I'm back from the chain of indoor race halls. They lend small quadcopters to beginners, who fly them through video goggles, and their own mechanics mend what comes back broken. They now want a micro FPV quadcopter of their own, 2,000 a year. It must be cheap, as much of the fleet wears out in a season.

- **Class:** race rules fix 104 mm between diagonally opposite motor shafts.
- **Case:** without its cell, but with propellers and aerial on, it goes into a pocket 160 × 160 mm and 45 mm deep.
- **Mass:** no more than 50 g without the cell.
- **Cell:** they own thousands and will keep them: one lithium-polymer cell, 3.7 V, 700 mAh, 45 × 24 × 8 mm, 13.4 g, with a two-pin plug of 2 mm pitch. Staff swap cells between heats, without tools.
- **Flight:** at least 5 minutes on a charge at a mean draw of 24 W. Full throttle should lift 1.75 times the flying weight.
- **Picture:** the goggles receive 5.8 GHz. They want 200 mW and a usable picture at 250 m in the open.
- **View:** level for beginners, at least 40° upward for racers, and one setting between. Pilots change it with their fingers, and it must stay put in a hard landing.
- **Landing:** beginners come down on one corner. Allow 15 N there without a break.
- **Repair:** mechanics want to change a motor or a broken frame piece with one small screwdriver and no soldering.
- **Set-up:** by micro-USB at the bench, with no cell in and the motors unable to start.

The halls are dry and heated. Gates, floors and walls get hit all day.

# The design

**What the halls' flying asks of it**

With the 13.4 g cell, I plan for 41.5 + 13.4 = 54.9 g in the air. Each rotor then carries 13.7 g in hover, and lifting 1.75 times the weight takes 24 g a rotor. A landing of 15 N on one corner is 15 / 0.0549 = 273 m/s², about 28 g, which every board and the camera must also stand.

Sizes below are X forward and Y left from the middle of the craft, and Z up from the soles of its feet.

**Fitting four discs round a body**

I take 55 mm propellers. The boards and camera need 20 mm between walls, so the body is 22.4 mm wide outside. A square layout on a 104 mm diagonal puts the shafts 36.8 mm from the centre line and the blade tips at 9.3 mm, inside the body. I therefore spread the rotors to 81.6 mm across and 64.4 mm fore and aft. The tips pass 1.7 mm outside the camera's pivot stubs, and front and rear discs stay 9.4 mm apart.

| Choice | Taken | Alternative | Why it loses |
|---|---|---|---|
| Frame | two cross arms, two upright walls | one flat X plate | one broken limb scraps a plate of about 94 × 77 mm, and boards and camera still need a housing |
| Drive | brushed coreless motors, direct | brushless motors | each needs a three-phase controller; a brushed one needs one transistor and a diode |
| Arm sheet | phenolic, 2.5 mm | carbon | stronger, but dearer, hard on cutters, and it conducts beside leads and aerial |
| Camera setting | sprung latches | clamp screws | pilots would need a tool |

Both arms are the same piece, with the motors 7.5 mm behind its centre. Without that sweep the nose would reach 12.3 mm ahead of the front arm's centre line instead of 4.8 mm.

**Lift and current**

| Each rotor | Needed | Available |
|---|---|---|
| Hover, 21,000 rpm | 14 g, about 0.7 mN·m | 1.5 mN·m rated |
| Full, 30,000 rpm | 28 g, 1.4 mN·m | 1.5 mN·m rated, 2.5 peak |

Lift and torque are estimates for this blade, still to be tested. The motor is 8.5 mm across and 20 mm long, with two bronze sleeves for bearings. Four at 2 A plus 0.8 A for electronics make 8.8 A at full throttle. A mean of 6.5 A is 24 W and leaves each motor 1.4 A. Using four fifths of the charge gives 0.8 × 0.7 / 6.5 × 60 = 5.2 minutes.

**An arm for the corner landing**

The weakest plain section is the limb, where its shallow underside channel begins. It is 5.2 mm wide and 2.5 mm thick, with a section modulus of 4.2 mm³. With the load under the motor, the stress is 15 × 27.5 / 4.2 = 98 MPa; on the foot's outer edge it is 15 × 33.7 / 4.2 = 120 MPa. Phenolic breaks at roughly 130 MPa, so the limb should fail near 16 N. At 2 mm thick the same landing would give about 199 MPa and break it. The 4.6 mm neck between the wall notches sees 15 × 36.3 / 4.8 = 113 MPa, before the notches concentrate it, so it may break sooner. That is too little margin for landings all day, so limb and neck must be made wider or thicker before release.

Only three lands in each motor ring grip the can, 0.05 mm tight. The ring bends instead of stretching, which is meant to let a mechanic push a motor out by thumb; the force is still to be measured.

**Four screws for the whole frame**

The walls stand on the arms, with lugs in the arms' notches. Their tenons rise into mortises in a plate that runs between them. Lugs bear inward and tenons outward, so a wall can't lean out.

At each of four points an M1.2 screw clamps plate, flanged spacer and arm. The spacers stop 0.15 mm short of the plate. The screws draw its ends down, its rails spring, and four small tabs press the walls onto the arms. Below the plate 1.65 mm stays free, enough for the 1.6 mm battery leads.

The flight board has no screws. Its four motor sockets sit in wall windows, where nibs bite 0.05 mm on each side. This also ties the walls together higher up.

**A camera set by two fingers**

The holder turns on 1.5 mm stubs in 1.6 mm holes. Two sprung bows carry 1.5 mm balls that seat in 1.2 mm holes at 0°, 25° and 45°. Each presses with about 1.5 N, so sliding it out takes 1.5 × 0.6 / 0.45 = 2 N. Two of them at 6.5 mm hold 26 N·mm before friction. Even with the camera's whole 2 g at the front of its lens, a hard landing asks 0.002 × 273 × 5.2 = 3 N·mm. Pinching the two horns frees the balls.

**The cell under the belly**

The cell lies across the walls' lower edges, between the arms, where the walls' lugs leave 54.6 mm free for its 45 mm. Its underside is 5.8 mm above the floor. A rubber band hooked over the motor sockets holds it.

**Pieces and how 2,000 a year are made**

| Piece | Count | Material | Process and what it asks |
|---|---|---|---|
| Arm, plate | 2, 1 | phenolic laminate | routed; inside corners rounded for the cutter |
| Side wall | 2 | aluminium 6061-T6 | laser cut flat; pivot and latch holes drilled, since they locate the camera |
| Spacer | 4 | brass C360 | turned from bar of the flange's diameter |
| Propeller | 2 + 2 | PP | injection moulded; edges 0.6 mm thick so that they fill |
| Camera holder | 1 | acetal | injection moulded; parted through stubs and horns |
| Foot, core, tape pad | 4 each | foam | sliced tube; die cut |
| Antenna sleeve | 1 | brass C360 | turned, nickel plated |
| Flight, converter, video boards | 1 each | FR4 | etched and soldered |

Propellers are the piece most often replaced, so their two moulds earn their keep. Routing and laser cutting need no hard tooling. Motors, camera, lens, radio module, connectors, screws, nuts and band are bought.

**Leads, aerial and supply**

Each motor's 0.8 mm leads rise inside its foot, follow the arm, cross under the boards and leave through a wall window to a plug outside. The converter makes 5 V for the video board, whose 200 mW module feeds an aerial behind the tail. The aerial's bare core is 12.9 mm, a quarter wave at 5.8 GHz.

USB feeds only the flight board's regulator, through a diode, and a switch parts that from the motor supply. Fuses of 10 A and 2 A guard motors and electronics.

**Assembly and repair**

1. Fit out each arm with nuts, spacers, motors and feet.
2. Tape the lower boards to the plate, then add the radio module and aerial.
3. Fit the right wall, the flight board and the camera.
4. Lift the plate 0.7 mm, press on the left wall, and let the plate drop over the tenons.
5. Bring the arms up from below and drive the four screws from above.
6. Plug in the motors, press on the propellers and hook on the band.

For a motor change, two screws free its arm; nuts and spacers stay in it. The arm has to come off because the motor's plug can't pass the 1.65 mm gap.

**Check against the brief**

| Target | Verdict |
|---|---|
| 104 mm diagonal | met, 103.95 mm |
| 160 × 160 × 45 mm pocket | met: about 135 long with aerial, 137 wide, 37 high with the camera level |
| 50 g without cell | met, 41.5 g, of which 19.6 g is motors |
| Their cell, swapped without tools | size and swap met; its plug not, with 6.5 A on 2 A contacts |
| 5 minutes, 24 W mean | to be tested; 5.2 minutes and 24 W estimated |
| Lift 1.75 × weight | to be tested; 4 × 28 / 54.9 = 2.0 estimated |
| 200 mW at 5.8 GHz | met by the module's rating |
| Picture at 250 m | to be tested |
| Level, middle, at least 40° | met: 0°, 25°, 45° |
| View holds in a landing | upright, to be tested: 26 against 3 N·mm estimated; inverted at 25°, missed |
| 15 N on one corner | not shown; about 16 N estimated before the limb breaks, perhaps less at the notched neck; limb and neck must grow, and the rings' grip on the motors be measured at both ends of its tolerance |
| One screwdriver, no soldering | walls and plate: met, with fresh tape for a new plate; arms and motors: not shown until the push-out force is known, as a new arm takes over the old one's motors; spare arms must come with nuts and spacers pressed in |
| USB set-up, motors dead | met with the cell out |
| Gates and walls hit all day | not shown; needs repeated crash tests |
| Cheap | not costed; parts and labour must be priced for 2,000 a year |

One weak spot I can't accept: the cells' plug is rated for 2 A and carries 6.5 A on average, so it will run warm and wear, and worn contacts get hotter still, enough to burn fingers or start a fire beside a lithium cell. Before release, craft and cells must both get a two-pin pair rated for at least 8.8 A, with the halls' chargers changed to match, and the cost of re-plugging chargers and thousands of cells must be settled with the halls. The model still has the 2 A plug.

These weak spots stay open:

- A fall of about 1 m onto one foot on a hard floor may break an arm. Carbon would bear more, but the motor seats and spacer fits would need resizing for the stiffer sheet. The halls must say whether they can live with it.
- Motor brushes wear, so motors are consumables.
- The camera's horns stand 2 mm above the walls when it is level, and touch first if the craft lands inverted. At 25° a 15 N hit there turns the camera with 15 × 4 = 60 N·mm, against the latches' 26. The horns must be shortened, or the walls raised beside them.
- The aerial's sleeve is 9.5 mm long, shorter than its core. Its match must be measured.

design.py (build123d, millimetres) builds the pieces and their assembly, and ends with product, the parts list, where each made piece names the folder of its shop programs. Its other words: bodies: what moves as one, the first standing still; joins: how the copies of a body hold; joints: a tree, each at 0 in the pose drawn; after: joints that move first; holds_by: the pair that keeps a setting, or hand, or load; lifted: off the floor for this move; flexible: thin and springy; stops: copies that meet at the end of a range; cables: drawn only; order: each copy with the way it comes from, and how far; show: about six seconds of the product at work; in_place: wound, tied or threaded where it sits; limbs: a latch, tab or flap that bends as part of its piece; yearly: how many are made in a year; spec: the ratings, loads, sizes and flows of such a product; aside: pushed off its place meanwhile; drives: what moves each axis; tools: tool points with their payload; balances: it walks, flies, swims or balances; tolerances: datums, sizes and fits that matter, by piece. Part 1 of 2:

FILE: design.py
"""Sizes are in the craft's own frame: X forward, Y left, Z up from the soles of the feet
origin midway between the rotors."""
import math

from build123d import *


# Rotors
ROTOR_X, ROTOR_Y = 32.2, 40.8
ROTORS = {"front left": (1, 1), "front right": (1, -1), "rear right": (-1, -1), "rear left": (-1, 1)}
PARKED = {"front left": -12, "front right": 40, "rear right": -38, "rear left": 33}  # blade angle from X

# Arms: both are the same piece, swept back
ARM_Z, ARM_T, SWEEP = 11.3, 2.5, 7.5
ARM_X = (ROTOR_X + SWEEP, -ROTOR_X + SWEEP)
SADDLE_W, SADDLE_Y, SHOULDER, LIMB_W, LIMB_ANGLE = 7.2, 12.2, 2.4, 5.2, 7
RING_D, SCALLOPS, SCALLOP_D, SCALLOP_PCD = 12.8, 15, 1.4, 7.8
SEAT_D, SEAT_TIGHT, SEAT_LEAD = 8.6, 0.05, 0.3  # only three lands grip the can, so the ring springs and a thumb pushes a motor out
CHANNEL_W, CHANNEL_DEPTH, CHANNEL_Y = 3, 0.3, 8.2  # shallow, as they lie in the face that a landing stretches
LIMB_CHANNEL = (7, 27.5)  # from the ring, along the limb
KEY_W, NOTCH_X = 1.4, 3  # the arms' notches and the plate's mortises take the painted wall
SCREW_Y, SCREW_HOLE, SCREW_L, SPARE_Y, SPARE_HOLE = 7.8, 1.3, 6, 3.4, 2.2
NUT_AF, NUT_CORNERS, NUT_H = 2.5, 2.8, 1
POCKET_AF, POCKET_R, POCKET_DEPTH = 2.52, 0.6, 0.8  # the nut's corners bite into the pocket's round ones and keep it in

# Side walls
WALL_T, WALL_GAP = 1.21, 20
WALL_Y = (WALL_GAP + WALL_T) / 2
WALL_Z = ARM_Z + ARM_T
ARCH_C, ARCH_R = (32, -95), 130
NOSE_C, NOSE_R = (21, 16), 23.5
TAIL_X, RAIL = -35.5, 1.6
LUG_X, LUG_W, LUG_H = 2.9, 2, 2
TENON_W, TENON_H = 1.2, 0.6  # a wall can't lean out: its lugs bear inward on the arms, its tenons outward on the plate's ears
LOWER_SILL, LOWER_HEAD, POST_X, POST_W = 18.6, 23.6, 13.7, 1.5
VENT_D, VENT_INSET, VENT_START, VENT_STEP, VENTS = 1.2, 1.9, 107.9, 1.1, 4  # angles about the arch's centre
TAIL_SLOT = (112.3, 7.4)
FORK_X, FORK_Z, FORK_L, FORK_W = 9.5, 18.2, 5.4, 1.2
SLOT_PLAY, SLOT_R = 0.3, 0.4
NIB_R, NIB_BITE = 0.5, 0.05  # four nibs in each window grip a motor socket, so the flight board sits fast and ties the walls

# Plate: a ladder between the walls, above the arms
PLATE_T, LEAD_GAP = 1, 1.8
PLATE_Z = WALL_Z + LEAD_GAP
PLATE_W, PLATE_RAIL = 19.6, 1.5
PLATE_LIFT = TENON_H + 0.1  # the ears pass over the tenons and drop onto them
END_BAR_W, EAR_Y = 4.4, 12.8
RUNGS = ((19.2, 5), (-4.6, 2.2))  # X, width
RUNG_HOLES, RUNG_HOLE = (4.1, 6.8), 1.8
TAB_X, TAB_W, TAB_Y = (24.5, -6), 1, 11.1
ROUTED_R = 0.65  # inside corners left by the 3/64 inch cutter
TAPE_L, TAPE_W, TAPE_T, TAPE_R = 16, 1.4, 1, 0.5  # two strips of foam tape under each lower board
NIP = 0.15  # the screws draw the end bars so far down onto the spacers; the rails spring, and their tabs press the walls onto the arms
EAR_RELIEF = 0.3  # the ears' sills lie so much lower than the tabs': the stiff ears stay clear of them, and only catch a wall in a crash
SPACER_D, SPACER_HOLE, SPACER_LEAD = 2.02, 2, 0.1  # pressed up to its flange into a reamed hole; any tighter would split the laminate
FLANGE_D, FLANGE_T = 3, 0.4  # the nut clamps the arm against it; it lies on the face that the walls stand on
SPACER_END = LEAD_GAP - NIP - FLANGE_T  # the same on both sides of the flange
SPACER_Z, SPACER_L = WALL_Z - SPACER_END, 2 * SPACER_END + FLANGE_T

# Camera and its holder; the holder's X is the optical axis
PIVOT = (33.8, 26.8)
TILT, TILT_STOPS, OVERRUN = 25, (0, 25, 45), 4  # the pegs stop it a little past the end holes
# Paint takes half the pivot's play; the latches press the stubs down with 1 N and take the rest
PIVOT_D, PIVOT_HOLE, PIVOT_L, PIVOT_BOSS = 1.5, 1.6, 1.7, 2
# Each latch ends in a ball that seats on the rim of its hole, and clicks over if the lens is pushed
DETENT_R, DETENT_HOLE, DETENT_BALL = 6.5, 1.2, 1.5
DETENT_PRELOAD = 0.2  # the bows are moulded so much wider than they sit, and press with 1.5 N each
STOP_R, STOP_D, STOP_L, STOP_LUG = 3.4, 1.2, 0.9, (1.6, 4.1)  # pegs that end the tilt on the edges of the walls' nose windows
HOLDER_T, HOLDER_Y, HOLDER_FILLET = 2.4, 9.9, 0.4  # thick enough for the bows to bear the fingers against the stops
COLLAR_D, COLLAR_TIGHT = 10.2, 0.1  # a closed ring on the camera's neck, trapped there by the lens
CHEEK_T, CHEEK_H, CHEEK_L, CHEEK_TIGHT = 1.2, 3, 3.8, 0.06  # two cheeks on the square lens mount keep the horizon level
BOW_R, BOW_W, BOW_ROOT, BOW_GAP, STUB_H = 7.4, 0.85, 0.5, 2.6, 2.6  # the bows strain 1 % when latched and 2 % when pinched
LATCH_Y, LATCH_H = 9.6, 1.2
HORN_Y, HORN_D, HORN_TOP = 2.15, 1.6, 10.2  # the horns stand above the walls, for finger and thumb
PINCH, BOW_KNEE = 12, (6.3, 3)  # degrees that each bow bends until the horns meet, and the Y and Z that its top turns about
LENS_D, LENS_FRONT, LENS_LIP, LENS_RING, GLASS_D = 10, 5.2, 8.4, 5.6, 4.2
LENS_THREAD, LENS_PITCH, LENS_BACK, FOCUS_GAP = 7, 0.35, -2, 0.2  # M7 board lens
NECK_D, NECK_SHOULDER, MOUNT_W, MOUNT_H = 8, 8.8, 9, 2.6
CAMERA_W, CAMERA_BACK = 12, -5.8

# Motors, propellers, feet
MOTOR_D, MOTOR_L, MOTOR_Z, SHAFT_D = 8.5, 20, 2, 1
PROP_Z, HUB_D, HUB_H, STEM_D, STEM_L = 27, 4, 3, 3, 2.7  # the propeller's origin is the middle of its hub
PROP_BORE, PROP_FLATS, BORE_TOP = 1.15, 0.9, -0.3  # four flats in the bore crush 0.1 tight on the shaft
CAMBER, EDGE_T = 0.03, 0.6
# The pitch gives 14 g at 21,000 rpm (hover) and 28 g at 30,000 rpm for 1.4 mN m
BLADE = [  # radius, width in plan, angle, thickness; the tips are thick enough to fill
    (1, 3.1, 27, 1.2), (4, 4.2, 25, 1.1), (7, 5.4, 22, 1), (10, 6.4, 18, 0.9), (13, 7.1, 15, 0.9), (16, 7.4, 12.5, 0.9),
    (19, 7.2, 10.5, 0.9), (21.5, 6.6, 9.5, 0.9), (23.5, 5.7, 9, 0.9), (25.2, 4.5, 8.5, 0.9), (26.4, 3.2, 8, 0.9),
    (27.1, 2, 8, 0.8), (27.5, 0.7, 8, 0.7)]
FOOT_D, FOOT_BORE, FOOT_H, FOOT_R = 12.4, 8, 8, 0.6  # 0.5 tight on the can

# Boards: middle X, length, width
BOARD_T, BOARD_R = 0.8, 1
FLIGHT = (7.7, 33, 19.8)
CONVERTER = (20.6, 14, 18)
VIDEO = (-5.3, 22, 19)
FLIGHT_TOP = 25
LOWER_Z = PLATE_Z + PLATE_T + TAPE_T
SOCKET_X, SOCKET_Y = (9.5, -3), 8.9  # pin line of the motor sockets
SOCKET_W, SOCKET_H, SOCKET_BACK, SOCKET_MOUTH, SOCKET_PITCH = 4.25, 3.4, 1.05, 4.45, 1.25  # Molex PicoBlade 53048
PLUG_W, PLUG_H, PLUG_L, PLUG_FLANGE, LEG_HOLE = 3.2, 2.4, 3.4, 1, 0.5
PORT_X, PORT_Y = 18.4, 4.8  # JST SH accessory sockets
USB_X, USB_LEG, USB_LEG_HOLE = -6.3, (1.2, 3.5), 0.8  # the shell's two legs go through the board
STRIP_AT, STRIP_PINS, STRIP_PITCH = (6, 5.6), 6, 1.27
BATTERY_PAD, BATTERY_HOLE = (-3.2, 5.6), 1.2
AERIAL_PAD = (-1, -2.3)
FEED_PADS = (22.9, 1.6)  # X and half spacing of the flight board's outlet to the converter
CORNER_PADS, WIRE_HOLE = (5.6, 7.5), 0.6  # the converter's four terminals, from its middle
VIDEO_PAD_X = 4.3
VIDEO_PADS = {"video": 5, "supply": 3.4, "ground": 1.8, "audio": 0.2, "in minus": -1.8, "in plus": -3.6}  # Y
MODULE_X, MODULE_L, MODULE_W, MODULE_H = -6, 16, 15, 2.2

# Antenna, battery plug, band, leads
COAX_D, COAX_PAD, COAX_LAP = 1.6, (-14.7, 4.7), 1.4
ANTENNA_ROOT, ANTENNA_YAW, ANTENNA_RISE = (-52.4, 5.9, 17), 191, 19
SLEEVE_D, SLEEVE_L, SLEEVE_BORE, SLEEVE_END, SLEEVE_HOLE, SLEEVE_CHAMFER = 4.4, 9.5, 3.2, 0.8, 1.7, 0.15
WHIP_D, WHIP_L = 0.9, 12.9  # a quarter wave at 5.8 GHz
SHRINK_T, SHRINK_D, SHRINK_BACK, SHRINK_L = 0.25, 3.3, 2.6, 23.4
BATTERY_PLUG_AT, BATTERY_PLUG_YAW = (-39.4, -2.2, 10.6), 73
BAND_T = 0.9
LEAD_D, POWER_D, SIGNAL_D = 0.8, 1.6, 0.7
LEAD_Z = WALL_Z + LEAD_GAP / 2

BASE = (Align.CENTER, Align.CENTER, Align.MIN)
SIDES = (1, -1)


def polar(centre, radius, angle):
    return centre[0] + radius * math.cos(math.radians(angle)), centre[1] + radius * math.sin(math.radians(angle))


def box_corners(x0, x1, y0, y1):
    return [(x0, y0), (x1, y0), (x1, y1), (x0, y1)]


def motor_seat():
    """The bore between a ring's scallops: clear of the can, but for three flats."""
    with BuildSketch(mode=Mode.PRIVATE) as seat:
        Circle(SEAT_D / 2)
        RegularPolygon((MOTOR_D - SEAT_TIGHT) / 2, 3, major_radius=False, mode=Mode.INTERSECT)
    return seat.sketch


def make_arm():
    """Cross arm; Z = 0 is its underside, which has the channels."""
    ring = Location((-SWEEP, ROTOR_Y, 0), LIMB_ANGLE) * Pos((RING_D - LIMB_W) / 2, 0)
    limb_l, edge, notch_y = ROTOR_Y - SADDLE_Y + 2, SADDLE_W / 2, (WALL_GAP + KEY_W) / 2
    seat = motor_seat()
    with BuildPart() as arm:
        with BuildSketch() as outline:
            Polygon((edge, 0), (edge, SADDLE_Y), (edge - 2, SADDLE_Y + SHOULDER), (2 - edge, SADDLE_Y + SHOULDER), (-edge, SADDLE_Y), (-edge, 0), align=None)
            with Locations(ring):
                Rectangle(LIMB_W, limb_l, align=(Align.CENTER, Align.MAX))
            with Locations((-SWEEP, ROTOR_Y)):
                Circle(RING_D / 2)
            fillet(outline.vertices().filter_by_position(Axis.Y, SADDLE_Y + 0.1, SADDLE_Y + SHOULDER), 1)
            fillet(outline.vertices().filter_by_position(Axis.Y, ROTOR_Y - RING_D, ROTOR_Y - 1), 2)
            with Locations((NOTCH_X + 1, notch_y), (-NOTCH_X - 1, notch_y)):
                SlotCenterToCenter(2, KEY_W, mode=Mode.SUBTRACT)
            with Locations((-SWEEP, ROTOR_Y)):
                add(seat, mode=Mode.SUBTRACT)
                with PolarLocations(SCALLOP_PCD / 2, SCALLOPS):
                    Circle(SCALLOP_D / 2, mode=Mode.SUBTRACT)
            with Locations((0, SCREW_Y)):
                Circle(SPACER_HOLE / 2, mode=Mode.SUBTRACT)
            with Locations((0, SPARE_Y)):
                Circle(SPARE_HOLE / 2, mode=Mode.SUBTRACT)
            mirror(about=Plane.XZ)
        extrude(amount=ARM_T)
        with BuildSketch():
            SlotCenterToCenter(2 * CHANNEL_Y, CHANNEL_W, rotation=90)
            with Locations(ring * Pos(0, -sum(LIMB_CHANNEL) / 2)):
                SlotCenterToCenter(LIMB_CHANNEL[1] - LIMB_CHANNEL[0], CHANNEL_W, rotation=90)
            mirror(about=Plane.XZ)
        extrude(amount=CHANNEL_DEPTH, mode=Mode.SUBTRACT)
        with BuildSketch() as pockets:
            with GridLocations(0, 2 * SCREW_Y, 1, 2):
                RegularPolygon(POCKET_AF / 2, 6, major_radius=False, rotation=90)
            fillet(pockets.vertices(), POCKET_R)
        extrude(amount=POCKET_DEPTH, mode=Mode.SUBTRACT)
        with Locations(*[(-SWEEP, side * ROTOR_Y) for side in SIDES]):
            Cone(MOTOR_D / 2 + SEAT_LEAD, MOTOR_D / 2 - SEAT_LEAD, 2 * SEAT_LEAD, align=BASE, mode=Mode.SUBTRACT)
    return arm.part


def arch(inset=0.0):
    """What lies under the wall's nose and back, drawn in by inset."""
    with BuildSketch(mode=Mode.PRIVATE) as under:
        with Locations(NOSE_C):
            Circle(NOSE_R - inset)
        Polygon(*box_corners(TAIL_X + inset, NOSE_C[0], 0, NOSE_C[1] + NOSE_R), align=None)
        with Locations(ARCH_C):
            Circle(ARCH_R - inset, mode=Mode.INTERSECT)
    return under.sketch


def window(corners, inset=RAIL, keep=(), radius=0.5):
    """A window in the wall: a polygon, trimmed by the arch and by what must stay."""
    with BuildSketch(mode=Mode.PRIVATE) as opening:
        Polygon(*corners, align=None)
        add(arch(inset), mode=Mode.INTERSECT)
        for solid in keep:
            add(solid, mode=Mode.SUBTRACT)
        fillet(opening.vertices(), radius)
    return opening.sketch


def make_side_wall():
    """Pierced aluminium wall; its X and Y are the craft's X and Z."""
    socket_w, socket_h = SOCKET_W + SLOT_PLAY, SOCKET_H + SLOT_PLAY
    socket_z = FLIGHT_TOP + SOCKET_H / 2
    boss = Pos(*PIVOT) * Rot(0, 0, -45) * Circle(PIVOT_BOSS)
    tower = Pos(SOCKET_X[0], socket_z - 1) * Rectangle(socket_w + 2.2, socket_h + 4.2)
    post_front, post_rear = POST_X + POST_W / 2, POST_X - POST_W / 2
    slot_h, on_sill = PLATE_T + PLATE_LIFT + 0.1, (Align.CENTER, Align.MIN)
    with BuildSketch(mode=Mode.PRIVATE) as ear_slot:
        Rectangle(END_BAR_W + SLOT_PLAY, EAR_RELIEF + slot_h, align=on_sill)
        Rectangle(TENON_W, EAR_RELIEF + TENON_H, align=on_sill, mode=Mode.SUBTRACT)
        fillet(ear_slot.vertices().filter_by_position(Axis.Y, TENON_H, EAR_RELIEF + slot_h), SLOT_R)
    windows = [
        window([(30.3, 19), (45, 19), (45, 25.2), (33.9, 25.2)], keep=[boss], radius=0.4),
        window([(post_front, LOWER_SILL), (28.4, LOWER_SILL), (30.9, LOWER_HEAD), (post_front, LOWER_HEAD)]),
        window(box_corners(-13.3, post_rear, LOWER_SILL, LOWER_HEAD), inset=3.8),
        window([(0.4, FLIGHT_TOP), (31, FLIGHT_TOP), (30.6, 26.6), (22.8, 35), (0.4, 35)], keep=[tower], radius=0.4),
        window([(33, 27), (45, 27), (36.4, 34), (35.4, 30.7), (32.6, 30.9), (30.2, 29.2), (32, 27.4)], keep=[boss], radius=0.3),
        window([(-21, LOWER_SILL), (-15.2, LOWER_SILL), (-15.2, 23), (-21, 23)], inset=3.8, radius=0.3)]
    with BuildPart() as wall:
        with BuildSketch() as outline:
            Polygon(*box_corners(TAIL_X, 50, WALL_Z, 50), align=None)
            with Locations(*[(x + side * (LUG_X + LUG_W / 2), WALL_Z) for x in ARM_X for side in SIDES]):
                Rectangle(LUG_W, 2 * LUG_H)
            with Locations((ARM_X[0] + LUG_X + LUG_W, WALL_Z)):
                Rectangle(LUG_W, 2 * LUG_H)
            add(arch(), mode=Mode.INTERSECT)
            fillet(outline.vertices().group_by(Axis.Y)[0], 0.4)
            fillet(outline.vertices().group_by(Axis.X)[0], 1)
            fillet(outline.vertices().sort_by(Axis.Y)[-1], 2)
            add(windows, mode=Mode.SUBTRACT)
            with Locations((FORK_X, FORK_Z)):  # forked notch under the front motor plug
                for lean in (50, 130):
                    SlotOverall(FORK_L, FORK_W, rotation=lean, mode=Mode.SUBTRACT)
            with Locations(*[(x, socket_z) for x in SOCKET_X]):
                Rectangle(socket_w, socket_h, mode=Mode.SUBTRACT)
                with Locations(*[(side * (SOCKET_W / 2 + NIB_R - NIB_BITE), 0) for side in SIDES],
                               *[(0, side * (SOCKET_H / 2 + NIB_R - NIB_BITE)) for side in SIDES]):
                    Circle(NIB_R)
            with Locations(*[(x, PLATE_Z - EAR_RELIEF) for x in ARM_X]):
                add(ear_slot.sketch, mode=Mode.SUBTRACT)
            with Locations(*[(x, PLATE_Z) for x in TAB_X]):
                Rectangle(TAB_W + 0.5, slot_h, align=on_sill, mode=Mode.SUBTRACT)  # tall enough for the plate's lift
            with Locations((32.7, 17.2)):
                SlotOverall(7, VENT_D, mode=Mode.SUBTRACT)
            for d, places in tilt_holes().items():
                with Locations(*places):
                    Circle(d / 2, mode=Mode.SUBTRACT)
            with Locations(*[polar(ARCH_C, ARCH_R - VENT_INSET, VENT_START + k * VENT_STEP) for k in range(VENTS)]):
                Circle(VENT_D / 2, mode=Mode.SUBTRACT)
            with BuildLine(mode=Mode.PRIVATE) as spine:
                CenterArc(ARCH_C, ARCH_R - VENT_INSET, *TAIL_SLOT)
            SlotArc(spine.edge(), VENT_D, mode=Mode.SUBTRACT)
        extrude(amount=WALL_T)
    return wall.part


def tilt_holes():
    return {PIVOT_HOLE: [PIVOT], DETENT_HOLE: [polar(PIVOT, DETENT_R, 90 + stop) for stop in TILT_STOPS]}


def make_plate():
    """Ladder plate that carries the lower boards; its ears and tabs pass through the walls."""
    bars = sorted([(x, END_BAR_W) for x in ARM_X] + list(RUNGS))
    with BuildPart() as plate:
        with BuildSketch() as outline:
            Polygon(*box_corners(ARM_X[1], ARM_X[0], -PLATE_W / 2, PLATE_W / 2), align=None)
            with Locations(*[(x, 0) for x in ARM_X]):
                SlotOverall(2 * EAR_Y, END_BAR_W, rotation=90)
            with Locations(*[(x, 0) for x in TAB_X]):
                Rectangle(TAB_W, 2 * TAB_Y)
            fillet([v for v in outline.vertices() if abs(abs(v.Y) - PLATE_W / 2) < 0.01], ROUTED_R)
            for (x0, w0), (x1, w1) in zip(bars, bars[1:]):
                rear, front = x0 + w0 / 2, x1 - w1 / 2
                with Locations(((rear + front) / 2, 0)):
                    RectangleRounded(front - rear, PLATE_W - 2 * PLATE_RAIL, 1.2, mode=Mode.SUBTRACT)
            with Locations(*[(x, side * (WALL_GAP / 2 + WALL_T - KEY_W / 2)) for x in ARM_X for side in SIDES]):
                SlotCenterToCenter(TENON_W, KEY_W, mode=Mode.SUBTRACT)  # mortises
            for d, places in plate_holes().items():
                with Locations(*places):
                    Circle(d / 2, mode=Mode.SUBTRACT)
        extrude(amount=PLATE_T)
    return plate.part


def plate_holes():
    return {SCREW_HOLE: [(x, side * SCREW_Y) for x in ARM_X for side in SIDES],
            SPARE_HOLE: [(x, side * SPARE_Y) for x in ARM_X for side in SIDES],
            RUNG_HOLE: [(RUNGS[0][0], side * y) for y in RUNG_HOLES for side in SIDES]}


def make_tape_pad():
    with BuildPart() as pad:
        with BuildSketch():
            RectangleRounded(TAPE_W, TAPE_L, TAPE_R)
        extrude(amount=TAPE_T)
    return pad.part


def make_spacer():
    with BuildPart() as spacer:
        Cylinder(SPACER_D / 2, SPACER_L, align=BASE)
        chamfer(spacer.edges().sort_by(Axis.Z)[0], SPACER_LEAD)
        with Locations((0, 0, SPACER_END)):
            Cylinder(FLANGE_D / 2, FLANGE_T, align=BASE)
        Hole(SCREW_HOLE / 2)
    return spacer.part


def make_screw():
    with BuildPart() as screw:
        Cylinder(1, 0.6, align=BASE)
        fillet(screw.edges().sort_by(Axis.Z)[-1], 0.3)
        with BuildSketch(Plane.XY.offset(0.6)):
            Rectangle(1.2, 0.3)
            Rectangle(0.3, 1.2)
        extrude(amount=-0.4, mode=Mode.SUBTRACT)
        with BuildSketch():
            Circle(0.6)
        extrude(amount=-SCREW_L)
    return screw.part


def make_nut():
    with BuildPart() as nut:
        Cylinder(NUT_CORNERS / 2, NUT_H, align=BASE)
        chamfer(nut.edges().filter_by(GeomType.CIRCLE), 0.12)
        with BuildSketch():
            RegularPolygon(NUT_AF / 2, 6, major_radius=False, rotation=90)
            Circle(0.6, mode=Mode.SUBTRACT)
        extrude(amount=NUT_H, mode=Mode.INTERSECT)
    return nut.part


def make_motor():
    """Fixed part of the coreless motor: can, end cap, brushes, bearing tube and magnet."""
    r, journal = MOTOR_D / 2, SHAFT_D / 2 + 0.02
    with BuildPart() as motor:
        with BuildSketch(Plane.XZ) as section:  # the inside is that of any 8520 motor
            Polygon((0, 0), (r - 0.3, 0), (r, 0.3), (r, MOTOR_L), (1.3, MOTOR_L), (1.3, MOTOR_L + 0.4), (journal, MOTOR_L + 0.4),
                    (journal, 18), (0.8, 18), (0.8, 8.4), (journal, 8.4), (journal, 6), (1.2, 6), (1.2, 6.5),  # two bronze sleeves
                    (3.3, 6.5), (3.3, 18.5), (1.2, 18.5), (1.2, 19.5),  # magnet
                    (r - 0.3, 19.5), (r - 0.3, 3), (3.2, 3), (3.2, 1.2), (0, 1.2), align=None)
            fillet(section.vertices().group_by(Axis.X)[-1].sort_by(Axis.Y)[-1], 0.5)
        revolve(axis=Axis.Z)
        with Locations((0, 1.07, 2.2), (0, -1.07, 2.2)):
            Box(6.4, 0.3, 0.8)  # brushes
        with BuildSketch(Plane.XY.offset(MOTOR_L)):
            with PolarLocations(2.6, 4, start_angle=45):
                Circle(0.5)
        extrude(amount=-0.6, mode=Mode.SUBTRACT)
    return motor.part


def make_armature():
    """Turning part of the motor: shaft, commutator, hub and cup winding."""
    r, tip = SHAFT_D / 2, PROP_Z + BORE_TOP - MOTOR_Z
    with BuildPart() as armature:
        with BuildSketch(Plane.XZ):
            Polygon((0, 1.25), (r, 1.25), (r, 1.5), (0.9, 1.5), (0.9, 4), (3.8, 4), (3.8, 18), (3.45, 18), (3.45, 5.3),
                    (1, 5.3), (1, 5.95), (r, 5.95), (r, tip - 0.15), (r - 0.15, tip), (0, tip), align=None)
        revolve(axis=Axis.Z)
    return armature.part


def camber_point(radius, y, angle, hand):
    """A point midway between the blade's two faces; hand is 1 for anticlockwise."""
    return Vector(radius, y, hand * y * math.tan(math.radians(angle)) - CAMBER * y * y)


def blade_section(radius, width, angle, thickness, hand):
    left, middle, right = (camber_point(radius, y, angle, hand) for y in (-width / 2, 0, width / 2))
    edge, belly = Vector(0, 0, EDGE_T / 2), Vector(0, 0, thickness / 2)
    return Face(Wire([Edge.make_bezier(left + edge, 2 * (middle + belly) - (left + right) / 2 - edge, right + edge),
                      Edge.make_line(right + edge, right - edge),
                      Edge.make_bezier(right - edge, 2 * (middle - belly) - (left + right) / 2 + edge, left - edge),
                      Edge.make_line(left - edge, left + edge)]))


def make_propeller(hand):
    top, foot = HUB_H / 2, -HUB_H / 2 - STEM_L
    with BuildPart() as propeller:
        blade = loft([blade_section(*row, hand) for row in BLADE])
        add(blade.rotate(Axis.Z, 180))
        with BuildSketch(Plane.XZ):
            with BuildLine():
                Polyline((0, top + HUB_D / 2), (0, foot), (STEM_D / 2 - 0.1, foot), (STEM_D / 2, -top - 0.5), (HUB_D / 2, -top), (HUB_D / 2, top))
                CenterArc((0, top), HUB_D / 2, 0, 90)
            make_face()
        revolve(axis=Axis.Z)
        with BuildSketch(Plane.XY.offset(foot)):
            Circle(PROP_BORE / 2)
            Rectangle(PROP_FLATS, PROP_FLATS, mode=Mode.INTERSECT)
        extrude(amount=BORE_TOP - foot, mode=Mode.SUBTRACT)
        with Locations((0, 0, foot)):
            Cone(PROP_BORE / 2 + 0.1, PROP_FLATS / 2 - 0.05, 0.4, align=BASE, mode=Mode.SUBTRACT)  # lead-in
    return propeller.part


def make_cw_propeller():
    return make_propeller(-1)


def make_ccw_propeller():
    return make_propeller(1)


def make_foot():
    """Foam tube, stretched over the motor's base and its leads."""
    with BuildPart() as foot:
        with BuildSketch():
            Circle(FOOT_D / 2)
            Circle(FOOT_BORE / 2, mode=Mode.SUBTRACT)
        extrude(amount=FOOT_H)
        fillet(foot.faces().sort_by(Axis.Z)[0].outer_wire().edges(), FOOT_R)  # the cut edge draws round as the tube stretches
    return foot.part


def make_foot_core():
    with BuildPart() as core:
        Cylinder(MOTOR_D / 2, MOTOR_Z, align=BASE)
    return core.part


def make_camera_holder():
    """Collar with two sprung bows, each with a horn to pinch and a ball-ended latch; parted on X = 0."""
    ball, hole, inside = DETENT_BALL / 2, DETENT_HOLE / 2, BOW_R - BOW_W
    ball_y = WALL_GAP / 2 - math.sqrt(ball**2 - hole**2) + DETENT_PRELOAD
    slot_r = (inside - COLLAR_D / 2) / 2
    with BuildPart() as holder:
        with BuildSketch(Plane.YZ) as web:
            Circle(BOW_R)
            split(bisect_by=Plane.XZ, keep=Keep.BOTTOM)
            Rectangle(2 * HOLDER_Y, STUB_H)
            with Locations((0, DETENT_R)):
                Rectangle(2 * LATCH_Y, LATCH_H)
            with Locations(*[(side * (HOLDER_Y - STOP_LUG[0] / 2), 0) for side in SIDES]):
                Rectangle(*STOP_LUG, align=(Align.CENTER, Align.MAX))
            Circle(COLLAR_D / 2)
            fillet([v for v in web.vertices() if BOW_GAP < abs(v.X) < LATCH_Y - 0.1 and v.Y < DETENT_R], HOLDER_FILLET)
            with BuildLine(mode=Mode.PRIVATE) as spine:
                start = math.degrees(math.asin((BOW_ROOT + slot_r) / (inside - slot_r)))
                CenterArc((0, 0), inside - slot_r, start, 180 - 2 * start)
            SlotArc(spine.edge(), 2 * slot_r, mode=Mode.SUBTRACT)
            with Locations((0, inside - slot_r)):
                Rectangle(BOW_GAP, BOW_R, align=(Align.CENTER, Align.MIN), mode=Mode.SUBTRACT)
            Circle((NECK_D - COLLAR_TIGHT) / 2, mode=Mode.SUBTRACT)
        extrude(amount=HOLDER_T / 2, both=True)
        with Locations(Plane.YZ.offset(-HOLDER_T / 2)):
            Cone(NECK_D / 2 + 0.2, NECK_D / 2 - 0.2, 0.4, align=BASE, mode=Mode.SUBTRACT)  # lead-in
        with BuildSketch(Plane.XY.offset(BOW_ROOT - 0.2)):
            grip = (MOUNT_W - CHEEK_TIGHT) / 2
            Polygon((0, grip), (0, grip + CHEEK_T), (-CHEEK_L, grip + CHEEK_T), (-CHEEK_L, grip + 0.3), (0.3 - CHEEK_L, grip), align=None)
            mirror(about=Plane.XZ)
        extrude(amount=-CHEEK_H)
        for side in SIDES:
            with Locations((0, side * HORN_Y, DETENT_R)):
                Cylinder(HORN_D / 2, HORN_TOP - HORN_D / 2 - DETENT_R, align=BASE)
            with Locations((0, side * HORN_Y, HORN_TOP - HORN_D / 2)):
                Sphere(HORN_D / 2)
            face = Plane((0, side * HOLDER_Y, 0), x_dir=(0, 0, 1), z_dir=(0, side, 0))
            with Locations(face):
                Cylinder(PIVOT_D / 2, PIVOT_L, align=BASE)
                with Locations((-STOP_R, 0)):
                    Cylinder(STOP_D / 2, STOP_L, align=BASE)
            chamfer(holder.faces().sort_by(Axis.Y)[-1 if side > 0 else 0].edges(), 0.3)
            with Locations((0, side * ball_y, DETENT_R)):
                Sphere(ball)
    return holder.part


def make_camera():
    """Sensor board with its lens mount."""
    with BuildPart() as camera:
        with BuildSketch(Plane.YZ.offset(CAMERA_BACK)):
            RectangleRounded(CAMERA_W, CAMERA_W, 0.6)
        extrude(amount=BOARD_T)
        with BuildSketch(Plane.YZ.offset(CAMERA_BACK)):  # video chip and crystal
            with Locations((-1.2, 1)):
                Rectangle(5, 5)
            with Locations((3.6, 1)):
                Rectangle(2, 2.5)
        extrude(amount=-0.8)
        with BuildSketch(Plane.YZ.offset(CAMERA_BACK + BOARD_T)):
            RectangleRounded(MOUNT_W, MOUNT_W, 0.8)
        extrude(amount=MOUNT_H)
        with BuildSketch(Plane.YZ.offset(CAMERA_BACK + BOARD_T)):
            Circle(NECK_SHOULDER / 2)
        extrude(amount=-HOLDER_T / 2 - CAMERA_BACK - BOARD_T)
        with BuildSketch(Plane.YZ):
            Circle(NECK_D / 2)
        extrude(amount=HOLDER_T / 2, both=True)
        with BuildSketch(Plane.YZ.offset(HOLDER_T / 2)):
            Circle(LENS_THREAD / 2)
        extrude(amount=LENS_BACK - 1 - HOLDER_T / 2, mode=Mode.SUBTRACT)
    return camera.part


def make_camera_lens():
    """Threaded barrel, and a head whose face steps down from its lip to the glass."""
    r, head, front = LENS_D / 2, HOLDER_T / 2 + FOCUS_GAP, LENS_FRONT
    lip, ring, glass = LENS_LIP / 2, LENS_RING / 2, GLASS_D / 2
    with BuildPart() as lens:
        with BuildSketch() as section:
            Polygon((LENS_BACK, 0), (front - 1.4, 0), (front - 1.4, glass), (front - 0.7, glass), (front - 0.7, ring), (front - 0.45, ring),
                    (front - 0.25, lip), (front, lip), (front, r), (head + 0.4, r), (head, r - 0.4), (head, LENS_THREAD / 2),
                    (LENS_BACK, LENS_THREAD / 2), align=None)
            fillet(section.vertices().group_by(Axis.X)[-1].sort_by(Axis.Y)[-1], 0.6)
        revolve(axis=Axis.X)
    return lens.part


def make_lens_glass():
    with BuildPart() as glass:
        with BuildSketch():
            with BuildLine():
                rim = Polyline((LENS_FRONT - 0.2, 0), (LENS_FRONT - 1.4, 0), (LENS_FRONT - 1.4, GLASS_D / 2), (LENS_FRONT - 0.7, GLASS_D / 2))
                TangentArc(rim @ 0, rim @ 1, tangent=(0, 1))
            make_face()
        revolve(axis=Axis.X)
    return glass.part


def bare_board(size, holes):
    """A board about the craft's X and Y, with its underside on Z = 0."""
    x, length, width = size
    with BuildPart() as board:
        with BuildSketch():
            with Locations((x, 0)):
                RectangleRounded(length, width, BOARD_R)
            for d, places in holes.items():
                with Locations(*places):
                    Circle(d / 2, mode=Mode.SUBTRACT)
        extrude(amount=BOARD_T)
    return board.part


def make_flight_board():
    legs = [(x + pin * SOCKET_PITCH / 2, side * SOCKET_Y) for x in SOCKET_X for side in SIDES for pin in SIDES]
    return bare_board(FLIGHT, {LEG_HOLE: legs, BATTERY_HOLE: [(BATTERY_PAD[0], side * BATTERY_PAD[1]) for side in SIDES],
                               WIRE_HOLE: [(FEED_PADS[0], side * FEED_PADS[1]) for side in SIDES],
                               USB_LEG_HOLE: [(USB_X - USB_LEG[0], side * USB_LEG[1]) for side in SIDES]})


def make_converter_board():
    return bare_board(CONVERTER, {WIRE_HOLE: [(CONVERTER[0] + end * CORNER_PADS[0], side * CORNER_PADS[1]) for end in SIDES for side in SIDES]})


def make_video_board():
    return bare_board(VIDEO, {WIRE_HOLE: [(VIDEO_PAD_X, y) for y in VIDEO_PADS.values()]})


def make_radio_module():
    with BuildPart() as module:
        Box(MODULE_L, MODULE_W, 0.6, align=BASE)
        Box(MODULE_L - 0.6, MODULE_W - 1.6, MODULE_H, align=BASE)
        fillet(module.faces().sort_by(Axis.Z)[-1].edges(), 0.3)
    return module.part


def make_motor_socket():
    """PicoBlade 1.25 mm right-angle header; the origin is between its legs, the mouth is toward +Y."""
    with BuildPart() as socket:
        with BuildSketch():
            Polygon(*box_corners(-SOCKET_W / 2, SOCKET_W / 2, -SOCKET_BACK, SOCKET_MOUTH), align=None)
        extrude(amount=SOCKET_H)
        chamfer(socket.faces().sort_by(Axis.Y)[-1].edges(), 0.15)
        with Locations((0, SOCKET_MOUTH - PLUG_L / 2, SOCKET_H / 2)):
            Box(PLUG_W, PLUG_L, PLUG_H, mode=Mode.SUBTRACT)
        with Locations((0, -SOCKET_BACK, SOCKET_H)):
            Box(SOCKET_W - 1.2, 1.2, 2 * SOCKET_H - 1.2, mode=Mode.SUBTRACT)
        with BuildSketch():
            with GridLocations(SOCKET_PITCH, 0, 2, 1):
                Circle(0.2)
        extrude(amount=-BOARD_T - 0.4)
    return socket.part


def make_motor_plug():
    """PicoBlade 1.25 mm housing, about the origin of its socket."""
    with BuildPart() as plug:
        with BuildSketch(Plane.XZ.offset(-SOCKET_MOUTH)):
            with Locations((0, SOCKET_H / 2)):
                Rectangle(PLUG_W + 0.02, PLUG_H - 0.1)
        extrude(amount=PLUG_L - 0.1)
        with BuildSketch(Plane.XZ.offset(-SOCKET_MOUTH)):
            with Locations((0, SOCKET_H / 2)):
                Rectangle(SOCKET_W, SOCKET_H - 0.2)
        extrude(amount=-PLUG_FLANGE)
        with Locations(*[(pin * SOCKET_PITCH / 2, SOCKET_MOUTH + PLUG_FLANGE, SOCKET_H / 2) for pin in SIDES]):
            Box(0.9, 1, 1, mode=Mode.SUBTRACT)
    return plug.part


def make_port_socket():
    """JST SH four-way side-entry socket; the mouth is toward +Y."""
    with BuildPart() as socket:
        with Locations((0, 0.45, 0)):
            Box(6, 4.25, 2.9, align=BASE)
        with Locations((0, 1.6, 0.5)):
            Box(5, 3, 1.9, align=BASE, mode=Mode.SUBTRACT)
        with Locations((0, -2, 0)):
            with GridLocations(1, 0, 4, 1):
                Box(0.25, 1, 0.3, align=BASE)
        with Locations((0, 0.9, 1.2)):
            with GridLocations(1, 0, 4, 1):
                Box(0.2, 2, 0.5, align=BASE)
    return socket.part


def make_usb_socket():
    """Micro-USB B receptacle, 6.9 x 1.85 inside; the mouth is toward +Y."""
    mouth = [(-3.45, 2.15), (-3.45, 1.05), (-2.7, 0.3), (2.7, 0.3), (3.45, 1.05), (3.45, 2.15)]
    with BuildPart() as socket:
        with BuildSketch(Plane.XZ.offset(-3.35)):
            Polygon(*mouth, align=None)
            offset(amount=0.3)
        extrude(amount=5)
        with BuildSketch(Plane.XZ.offset(-3.35)):
            Polygon(*mouth, align=None)
        extrude(amount=3.6, mode=Mode.SUBTRACT)
        with Locations((0, 1, 1.55)):
            Box(5, 2.8, 0.6)
        with Locations((2.2, 1.9, 2.3), (-2.2, 1.9, 2.3)):
            Box(0.7, 1, 0.6, mode=Mode.SUBTRACT)  # latch windows
        with Locations(Pos(0, 3.3, 2.3) * Rot(35, 0, 0)):
            Box(6.2, 0.6, 0.25, align=(Align.CENTER, Align.MIN, Align.CENTER))  # flared lips
        with Locations(*[Pos(side * 3.6, 3.3, 1.6) * Rot(0, 0, -35 * side) for side in SIDES]):
            Box(0.25, 0.6, 0.9, align=(Align.CENTER, Align.MIN, Align.CENTER))
        with Locations(*[(side * 1.3, -0.5, 2.45) for side in SIDES]):
            Box(1.1, 0.8, 0.4, mode=Mode.SUBTRACT)  # stakes that hold the insulator
        with Locations(*[(side * 2.7, -1.65, 2.45) for side in SIDES]):
            Cylinder(0.8, 0.6, mode=Mode.SUBTRACT)  # reliefs beside the folded back
        with Locations((0, -1.8, 0)):
            with GridLocations(0.65, 0, 5, 1):
                Box(0.25, 0.6, 0.2, align=BASE)
        with Locations(*[(side * USB_LEG[1], USB_LEG[0], 0.15) for side in SIDES]):
            Box(0.3, 0.6, 1.7)
    return socket.part


def make_debug_strip():
    with BuildPart() as strip:
        Box(STRIP_PINS * STRIP_PITCH + 0.4, 1.9, 2, align=BASE)
        with Locations((0, 0, 2)):
            with GridLocations(STRIP_PITCH, 0, STRIP_PINS, 1):
                Box(0.6, 0.6, 3, mode=Mode.SUBTRACT)
    return strip.part


def antenna_axis():
    """The antenna's own frame: Z runs from the open end of the sleeve to the tip."""
    way = Vector(1, 0, 0).rotate(Axis.Y, -ANTENNA_RISE).rotate(Axis.Z, ANTENNA_YAW)
    return Plane(ANTENNA_ROOT, z_dir=way)


def make_coax():
    """From its pad under the video board, between plate and rear arm, up to the bared core."""
    axis = antenna_axis()
    start = Vector(*COAX_PAD, LOWER_Z - COAX_D / 2)
    back = Vector(-1, 0, 0)
    bar_in, bar_out = (Vector(ARM_X[1] + side * END_BAR_W / 2, COAX_PAD[1] - 0.5, LEAD_Z) for side in SIDES)
    stem = axis.origin - axis.z_dir * SHRINK_BACK
    with BuildPart() as coax:
        with BuildLine() as run:
            lap = Line(start, start + back * COAX_LAP)
            Spline(lap @ 1, bar_in, tangents=(back, back))
            Line(bar_in, bar_out)
            Spline(bar_out, (-40, 5.3, LEAD_Z), (-45.5, 6.3, 15.1), stem, tangents=(back, axis.z_dir))
            Line(stem, axis.origin + axis.z_dir * SLEEVE_L)
        with BuildSketch(Plane(start, z_dir=back)):
            Circle(COAX_D / 2)
        sweep(path=run.wire())
        with BuildSketch(axis.offset(SLEEVE_L)):
            Circle(WHIP_D / 2)
        extrude(amount=WHIP_L)
        with BuildSketch(Plane(start, z_dir=-back)):
            Circle(WHIP_D / 2)
        extrude(amount=1)
    return coax.part


def make_antenna_sleeve():
    """Lower half of the dipole: a cup whose end is soldered to the braid."""
    with BuildPart() as sleeve:
        Cylinder(SLEEVE_D / 2, SLEEVE_L, align=BASE)
        chamfer(sleeve.edges().sort_by(Axis.Z)[0], SLEEVE_CHAMFER)
        Cylinder(SLEEVE_BORE / 2, SLEEVE_L - SLEEVE_END, align=BASE, mode=Mode.SUBTRACT)
        Cylinder(SLEEVE_HOLE / 2, SLEEVE_L, align=BASE, mode=Mode.SUBTRACT)
    return sleeve.part


def make_antenna_cover():
    thin, thick = SHRINK_D / 2 - SHRINK_T, SLEEVE_D / 2
    inside = [(thin, -SHRINK_BACK), (thin, -1), (thick, 0), (thick, SLEEVE_L), (thin, SLEEVE_L + 1.5), (thin, SHRINK_L)]
    with BuildPart() as cover:
        with BuildSketch(Plane.XZ):
            Polygon(*inside, *[(r + SHRINK_T, z) for r, z in reversed(inside)], align=None)
        revolve(axis=Axis.Z)
    return cover.part


def make_battery_plug():
    """Molex 51006 two-way housing, 2 mm pitch; the leads enter at X = 0."""
    with BuildPart() as plug:
        with BuildSketch():
            Polygon((0, -2.3), (5.5, -2.3), (6.5, -2.9), (12, -2.9), (12, 2.9), (6.5, 2.9), (5.5, 2.3), (0, 2.3), align=None)
        extrude(amount=1.8, both=True)
        with Locations((12, 0, 0)):
            Box(9.6, 4.7, 2.6, mode=Mode.SUBTRACT)
        with Locations((12, 0, -1.6)):
            Box(3.6, 1.6, 1, mode=Mode.SUBTRACT)  # keyway
        with Locations((0, 1, 0), (0, -1, 0)):
            Box(3, 1.7, 1.8, mode=Mode.SUBTRACT)
        with Locations((8.6, 1, 0), (8.6, -1, 0)):
            Box(3.2, 0.5, 0.5)
    return plug.part


def make_band():
    """One loop: over both sockets of a side, down the wall, and twice across the belly."""
    front, rear = SOCKET_X[0] + SOCKET_W / 2, SOCKET_X[1] - SOCKET_W / 2
    top, outside, turn = FLIGHT_TOP + SOCKET_H, WALL_GAP / 2 + WALL_T, WALL_Z + 2
    with BuildPart() as band:
        with BuildSketch(Plane.XZ.offset(outside)) as hook:
            Polygon(*box_corners(rear - BAND_T, front + BAND_T, turn, top + BAND_T), align=None)
            fillet(hook.vertices().group_by(Axis.Y)[-1], BAND_T)
            Polygon(*box_corners(rear, front, turn, top), align=None, mode=Mode.SUBTRACT)
        extrude(amount=BAND_T)
        mirror(about=Plane.XZ)
        for x in (front, rear - BAND_T):
            with BuildSketch(Plane.YZ.offset(x)) as strand:
                Polygon(*box_corners(-outside - BAND_T, outside + BAND_T, WALL_Z - BAND_T, turn), align=None)
                fillet(strand.vertices().group_by(Axis.Y)[0], BAND_T)
                Polygon(*box_corners(-outside, outside, WALL_Z, turn), align=None, mode=Mode.SUBTRACT)
            extrude(amount=BAND_T)
    return band.part


HORN = Vector(polar(PIVOT, HORN_TOP - HORN_D / 2, 90 + TILT))
DOME = Vector(-ROTOR_X, PROP_Z + HUB_H / 2) - HORN
LEAN = math.degrees(math.atan2(-DOME.X, DOME.Y) - math.acos((HORN_D - HUB_D) / 2 / DOME.length))
POSE = Pos(0, 0, HORN_D / 2) * Rot(0, 180 + LEAN, 0) * Pos(-HORN.X, 0, -HORN.Y)
POSE = Pos(-POSE.position.X, 0, 0) * POSE
CAMERA_PLACE = Pos(PIVOT[0], 0, PIVOT[1]) * Rot(0, -TILT, 0)
BATTERY_PLUG_PLACE = Pos(*BATTERY_PLUG_AT) * Rot(0, 0, BATTERY_PLUG_YAW)
CLOCKWISE, ANTICLOCKWISE = ("front left", "rear right"), ("front right", "rear left")


def rotor_place(rotor, z, angle=0):
    fore, left = ROTORS[rotor]
    return Pos(fore * ROTOR_X, left * ROTOR_Y, z) * Rot(0, 0, angle)


def socket_place(rotor):
    fore, left = ROTORS[rotor]
    return Pos(SOCKET_X[fore < 0], left * SOCKET_Y, FLIGHT_TOP) * Rot(0, 0, 90 - 90 * left)

if __name__ == "__main__":
    arm, wall, pad, screw, nut = make_arm(), make_side_wall(), make_tape_pad(), make_screw(), make_nut()
    motor, armature, foot, core = make_motor(), make_armature(), make_foot(), make_foot_core()
    cw_propeller, ccw_propeller = make_cw_propeller(), make_ccw_propeller()
    socket, plug, port = make_motor_socket(), make_motor_plug(), make_port_socket()
    spacer, bolts = make_spacer(), plate_holes()[SCREW_HOLE]
    strips = [*[Pos(RUNGS[0][0] + end * (RUNGS[0][1] - TAPE_W) / 2, 0) for end in SIDES],
              *[Pos(VIDEO[0], side * (PLATE_W - PLATE_RAIL) / 2) * Rot(0, 0, 90) for side in SIDES]]
    assembly = Compound(children=[
        POSE * Pos(0, 0, PLATE_Z) * make_plate(),  # Plate-1
        *[POSE * Pos(0, side * WALL_Y + WALL_T / 2, 0) * Rot(90, 0, 0) * wall for side in SIDES],  # Side wall
        *[POSE * Pos(x, 0, ARM_Z) * arm for x in ARM_X],  # Arm
        *[POSE * Pos(x, y, SPACER_Z) * spacer for x, y in bolts],  # Spacer
        *[POSE * Pos(x, y, PLATE_Z + PLATE_T) * screw for x, y in bolts],  # Screw
        *[POSE * Pos(x, y, ARM_Z + POCKET_DEPTH - NUT_H) * nut for x, y in bolts],  # Nut
        *[POSE * rotor_place(r, MOTOR_Z) * motor for r in CLOCKWISE],  # CW motor
        *[POSE * rotor_place(r, MOTOR_Z) * armature for r in CLOCKWISE],  # CW armature
        *[POSE * rotor_place(r, PROP_Z, PARKED[r]) * cw_propeller for r in CLOCKWISE],  # CW propeller
        *[POSE * rotor_place(r, MOTOR_Z) * motor for r in ANTICLOCKWISE],  # CCW motor
        *[POSE * rotor_place(r, MOTOR_Z) * armature for r in ANTICLOCKWISE],  # CCW armature
        *[POSE * rotor_place(r, PROP_Z, PARKED[r]) * ccw_propeller for r in ANTICLOCKWISE],  # CCW propeller
        *[POSE * rotor_place(r, 0) * foot for r in ROTORS],  # Foot
        *[POSE * rotor_place(r, 0) * core for r in ROTORS],  # Foot core
        POSE * Pos(0, 0, FLIGHT_TOP - BOARD_T) * make_flight_board(),  # Flight board-1
        *[POSE * socket_place(r) * socket for r in ROTORS],  # Motor socket
        *[POSE * socket_place(r) * plug for r in ROTORS],  # Motor plug
        *[POSE * Pos(PORT_X, side * PORT_Y, FLIGHT_TOP) * Rot(0, 0, 90 - 90 * side) * port for side in SIDES],  # Port socket
        POSE * Pos(USB_X, 0, FLIGHT_TOP) * Rot(0, 0, 90) * make_usb_socket(),  # USB socket-1
        POSE * Pos(*STRIP_AT, FLIGHT_TOP) * make_debug_strip(),  # Debug strip-1
        *[POSE * Pos(0, 0, PLATE_Z + PLATE_T) * strip * pad for strip in strips],  # Tape pad
        POSE * Pos(0, 0, LOWER_Z) * make_converter_board(),  # Converter board-1
        POSE * Pos(0, 0, LOWER_Z) * make_video_board(),  # Video board-1
        POSE * Pos(MODULE_X, 0, LOWER_Z + BOARD_T) * make_radio_module(),  # Radio module-1
        POSE * make_coax(),  # Coax-1
        POSE * antenna_axis().location * make_antenna_sleeve(),  # Antenna sleeve-1
        POSE * antenna_axis().location * make_antenna_cover(),  # Antenna cover-1
        POSE * CAMERA_PLACE * make_camera_holder(),  # Camera holder-1
        POSE * CAMERA_PLACE * make_camera(),  # Camera-1
        POSE * CAMERA_PLACE * make_camera_lens(),  # Camera lens-1
        POSE * CAMERA_PLACE * make_lens_glass(),  # Lens glass-1
        POSE * BATTERY_PLUG_PLACE * make_battery_plug(),  # Battery plug-1
        POSE * make_band(),  # Band-1
    ])


def at(*point):
    return list((POSE * Pos(*point)).position)


def way(*direction):
    return list(Vector(at(*direction)) - POSE.position)


def cable(d, colour, points, first, last, on_camera=0):
    """A lead through points of the craft; the first on_camera points tilt with the camera."""
    points = [Vector(p) for p in points]
    ways = [Vector(first), *[(b - a).normalized() + (c - b).normalized() for a, b, c in zip(points, points[1:], points[2:])], Vector(last)]
    return {"d": d, "finish": f"{colour} plastic",
            "through": [["camera" if k < on_camera else "frame", at(*p), way(*w.normalized())] for k, (p, w) in enumerate(zip(points, ways))]}


def motor_leads(rotor):
    """Two leads side by side: up inside the foot, along the arm, under the boards, out through the wall and into the plug."""
    fore, left = ROTORS[rotor]
    bearing, run = LEAD_RUNS[rotor]
    foot = [(*polar((fore * ROTOR_X, left * ROTOR_Y), MOTOR_D / 2 + LEAD_D / 2, bearing), z) for z in (MOTOR_Z + 0.6, FOOT_H - 2, FOOT_H)]
    x, mouth, z = SOCKET_X[fore < 0], SOCKET_Y + SOCKET_MOUTH + PLUG_FLANGE, FLIGHT_TOP + SOCKET_H / 2
    sill = run[-1]
    loop = [((3 * x + sill[0]) / 4, left * (mouth + 2.3), z - 2.5), (x, left * (mouth - 0.4), z)]
    points = [Vector(p) for p in (*foot, *run, *loop)]
    beside, offsets = Vector(*polar((0, 0), 1, bearing + 90)), []
    for a, b in zip([points[0], *points[:-1]], [*points[1:], points[-1]]):
        along = (b - a).normalized()
        flat = Vector(-along.Y, along.X, 0)
        beside = (beside - along * beside.dot(along) + flat * math.copysign(1, flat.dot(beside))).normalized()
        offsets.append(beside * (LEAD_D / 2 + 0.02))
    offsets[-1] = Vector(math.copysign(SOCKET_PITCH / 2, offsets[-2].X), 0, 0)
    colours = ("red", "blue") if rotor in CLOCKWISE else ("white", "black")
    return [cable(LEAD_D, colour, [p + o * side for p, o in zip(points, offsets)], (0, 0, 1), (0, -left, 0)) for colour, side in zip(colours, SIDES)]


def battery_lead(colour, side, run):
    x, y = BATTERY_PAD[0], side * BATTERY_PAD[1]
    end = BATTERY_PLUG_PLACE * Pos(1, -side, 0)
    return cable(POWER_D, colour, [(x, y, FLIGHT_TOP - BOARD_T), *run, end.position], (-0.6, -0.2 * side, -1), polar((0, 0), 1, BATTERY_PLUG_YAW))


def camera_lead(colour, y, pad):
    start = [(CAMERA_PLACE * Pos(x, y, z)).position for x, z in ((CAMERA_BACK - 0.35, -3.4), (CAMERA_BACK - 1.6, -5.6))]
    land = VIDEO_PADS[pad]
    return cable(SIGNAL_D, colour, [*start, (24, y, 21.4), (15, (y + land) / 2, 20.6), (9.4, land, 17.6), (6.6, land, 16.4), (VIDEO_PAD_X, land, LOWER_Z)],
                 start[1] - start[0], (-1, 0, 1), on_camera=1)


def converter_pad(end, side):
    return CONVERTER[0] + end * CORNER_PADS[0], side * CORNER_PADS[1], LOWER_Z + BOARD_T


LEAD_RUNS = {  # where the leads leave the foot, and their way to the wall's window
    "front left": (-35, [(38.6, 35, 10.2), (39.4, 29.8, 10.5), (41.6, 20.7, 10.6), (44.4, 14, 10.9), (45.7, 9.6, 12.6), (44, 6, LEAD_Z), (37, 4.4, LEAD_Z), (31.3, 2.2, LEAD_Z),
                         (24, -2, 14.2), (17.4, 0, 14.2), (12, 3.2, LEAD_Z), (9.4, 6.6, 17.6), (9, 10, 20.9), (9.3, 13.6, 21.6)]),
    "front right": (100, [(31.6, -33.6, 10.4), (32.8, -27, 10.5), (37, -20.6, 10.5), (43, -14.6, 11), (45.8, -9.6, 12.4), (44, -5.6, LEAD_Z), (37, -3, LEAD_Z), (31.8, 1.2, 15.2),
                          (26.5, 2.9, 15), (19.5, 1.6, 15.05), (13.4, -2.2, 15.4), (10, -6.2, 17.6), (9.4, -10, 20.9), (9.5, -13.6, 21.6)]),
    "rear right": (85, [(-31.6, -33.6, 10.4), (-30.8, -27, 11), (-29.8, -20, 11.6), (-30.6, -13.4, 12), (-30.6, -8.6, 13), (-27.6, -5.2, LEAD_Z), (-21.5, -3.9, LEAD_Z),
                        (-12.6, -1.8, LEAD_Z), (-5.2, -1.8, LEAD_Z), (2, -2.8, LEAD_Z), (6.4, -5, 15.3), (7.2, -7.6, 19), (3.6, -10.6, 21.2), (-0.6, -13.8, 21.8)]),
    "rear left": (-70, [(-30.2, 33.8, 10.4), (-29.6, 27.6, 10.5), (-29.9, 18.6, 11), (-30.6, 12.4, 12.2), (-30.6, 8.6, 13.4), (-28, 6.2, LEAD_Z), (-24.7, 5.9, LEAD_Z), (-21.5, 5.9, LEAD_Z),
                        (-14.9, 4.4, LEAD_Z), (-9.4, 1.4, LEAD_Z), (-2.4, -0.2, LEAD_Z), (3.7, 0.6, LEAD_Z), (7, 4.6, 15), (7.2, 7.6, 19), (3.6, 10.6, 21.2), (-0.6, 13.8, 21.8)])}
UP, DOWN, LEFT, RIGHT = way(0, 0, 1), way(0, 0, -1), way(0, 1, 0), way(0, -1, 0)
AHEAD = way(*(Rot(0, -TILT, 0) * Pos(1, 0, 0)).position)  # along the optical axis
MOTORS = {rotor: (f"{hand} motor-{k}", f"{hand} armature-{k}", f"{hand} propeller-{k}")
          for hand, rotors in (("CW", CLOCKWISE), ("CCW", ANTICLOCKWISE)) for k, rotor in enumerate(rotors, 1)}
FOUR, TWO = (1, 2, 3, 4), (1, 2)
TILT_RANGE = [TILT_STOPS[0] - TILT - OVERRUN, TILT_STOPS[-1] - TILT + OVERRUN]
PINCHED = {"left latch": PINCH, "right latch": PINCH}
MOTOR = "coreless brushed motor 8520, 3.7 V 2 A, 1 mm shaft, {}"
LENS = "wide-angle board lens, M7x0.35"
LAMINATE = {"material": "phenolic laminate", "finish": "#232326 plastic"}
ON_PLATE = ["Plate-1", *[f"Tape pad-{k}" for k in FOUR], "Converter board-1", "Video board-1", "Radio module-1", "Coax-1", "Antenna sleeve-1", "Antenna cover-1"]


def arm_group(n):
    """An arm is fitted out on the bench; its motors' leads are laid across it before it goes on the walls."""
    rotors = {k: rotor for k, rotor in enumerate(ROTORS, 1) if ROTORS[rotor][0] == SIDES[n - 1]}
    return {"group": f"arm {n}", "steps": [
        {"put": [f"Arm-{n}"]},
        {"put": [f"Nut-{2 * n - 1}", f"Nut-{2 * n}"], "from": DOWN, "travel": 6},
        {"put": [f"Spacer-{2 * n - 1}", f"Spacer-{2 * n}"], "from": UP, "travel": 6},
        *[{"put": list(MOTORS[rotor][:2]), "from": DOWN, "travel": 20} for rotor in rotors.values()],  # pressed to a height block
        {"put": [f"Foot-{k}" for k in rotors], "from": DOWN, "travel": 10},
        {"put": [f"Foot core-{k}" for k in rotors], "from": DOWN, "travel": 5}]}


product = {
    "name": "Micro FPV quadcopter",
    "yearly": 2000,
    "pieces": {
        "Arm": {"folder": "arm", **LAMINATE},
        "Plate": {"folder": "plate", **LAMINATE},
        "Side wall": {"folder": "side_wall", "material": "aluminium 6061-T6", "finish": "#c2f000 paint"},
        "CW propeller": {"folder": "cw_propeller", "material": "PP", "finish": "#e2e8fa plastic"},
        "CCW propeller": {"folder": "ccw_propeller", "material": "PP", "finish": "#e2e8fa plastic"},
        "Camera holder": {"folder": "camera_holder", "material": "acetal (POM)", "finish": "black plastic"},
        "Foot": {"folder": "foot", "material": "foam", "finish": "#4a4a4e foam"},
        "Foot core": {"folder": "foot_core", "material": "foam", "finish": "#4a4a4e foam"},
        "Tape pad": {"folder": "tape_pad", "material": "foam", "finish": "black foam"},
        "Antenna sleeve": {"folder": "antenna_sleeve", "material": "brass C360", "finish": "nickel"},
        "Spacer": {"folder": "spacer", "material": "brass C360", "finish": "blackened brass"},
        "Flight board": {"folder": "flight_board", "material": "FR4", "finish": "#1d5596 plastic"},
        "Converter board": {"folder": "converter_board", "material": "FR4", "finish": "#d8301c plastic"},
        "Video board": {"folder": "video_board", "material": "FR4", "finish": "#1c3566 plastic"},
        "Screw": {"bought": "micro pan head screw M1.2x6, cross recess, with locking patch", "material": "stainless steel 304", "finish": "stainless steel", "grams": 0.07,
                  "threads": [{"male": True, "d": 1.2, "pitch": 0.25, "from": [0, 0, 0], "to": [0, 0, -SCREW_L]}]},
        "Nut": {"bought": "micro hexagon nut M1.2, 2.5 across flats", "material": "stainless steel 304", "finish": "stainless steel", "grams": 0.03,
                "threads": [{"male": False, "d": 1.2, "pitch": 0.25, "from": [0, 0, 0], "to": [0, 0, NUT_H]}]},
        "CW motor": {"bought": MOTOR.format("clockwise"), "material": "steel", "finish": "nickel", "grams": 4.2},
        "CW armature": {"bought": MOTOR.format("clockwise"), "material": "steel", "finish": "steel", "grams": 0.7},
        "CCW motor": {"bought": MOTOR.format("anticlockwise"), "material": "steel", "finish": "nickel", "grams": 4.2},
        "CCW armature": {"bought": MOTOR.format("anticlockwise"), "material": "steel", "finish": "steel", "grams": 0.7},
        "Motor socket": {"bought": "Molex PicoBlade 53048-0210 header, 2 pins", "material": "PA6", "finish": "#ece8da plastic", "grams": 0.08},
        "Motor plug": {"bought": "Molex PicoBlade 51021-0200 plug, 2 pins", "material": "PA6", "finish": "white plastic", "grams": 0.05},
        "Port socket": {"bought": "JST SH SM04B-SRSS-TB socket, 4 pins", "material": "PA6", "finish": "#ece8da plastic", "grams": 0.1},
        "USB socket": {"bought": "micro-USB B receptacle", "material": "stainless steel 304", "finish": "nickel", "grams": 0.25},
        "Debug strip": {"bought": "socket strip, 6 pins at 1.27 mm", "material": "PA6", "finish": "black plastic", "grams": 0.06},
        "Radio module": {"bought": "shielded 5.8 GHz 200 mW video radio module, 3.3 V 0.35 A", "material": "steel", "finish": "tin", "grams": 1.4},
        "Coax": {"bought": "coaxial cable, 50 ohm, 1.6 mm", "material": "copper", "finish": "#c4ab9c plastic", "grams": 0.4},
        "Antenna cover": {"bought": "clear heat-shrink tube, 4.8 mm", "material": "PVC", "finish": "clear", "grams": 0.1, "flexible": True},
        "Camera": {"bought": "micro FPV camera board with M7 lens mount, 600 TVL, 3.3 V 0.1 A", "material": "FR4", "finish": "black plastic", "grams": 1.1,
                   "threads": [{"male": False, "d": LENS_THREAD, "pitch": LENS_PITCH, "from": [HOLDER_T / 2, 0, 0], "to": [LENS_BACK - 1, 0, 0]}]},
        "Camera lens": {"bought": LENS, "material": "ABS", "finish": "black plastic", "grams": 0.8,
                        "threads": [{"male": True, "d": LENS_THREAD, "pitch": LENS_PITCH, "from": [HOLDER_T / 2 + FOCUS_GAP, 0, 0], "to": [LENS_BACK, 0, 0]}]},
        "Lens glass": {"bought": LENS, "material": "glass", "finish": "#39406e glass", "grams": 0.1},
        "Battery plug": {"bought": "Molex 51006 battery plug, 2 pins, for a 3.7 V 700 mAh cell", "material": "PA6", "finish": "white plastic", "grams": 0.25},
        "Band": {"bought": "rubber band, 30 mm across, 0.9 mm square", "material": "rubber", "finish": "#dcdee0 rubber", "grams": 0.12},
    },
    "tolerances": {"Arm": {"features": [{"at": [0, side * SCREW_Y, ARM_T - SPACER_END / 2], "size": "H7"} for side in SIDES]},
                   "Spacer": {"features": [{"at": [SPACER_D / 2, 0, z], "size": "js8"} for z in (SPACER_END / 2, SPACER_L - SPACER_END / 2)]}},
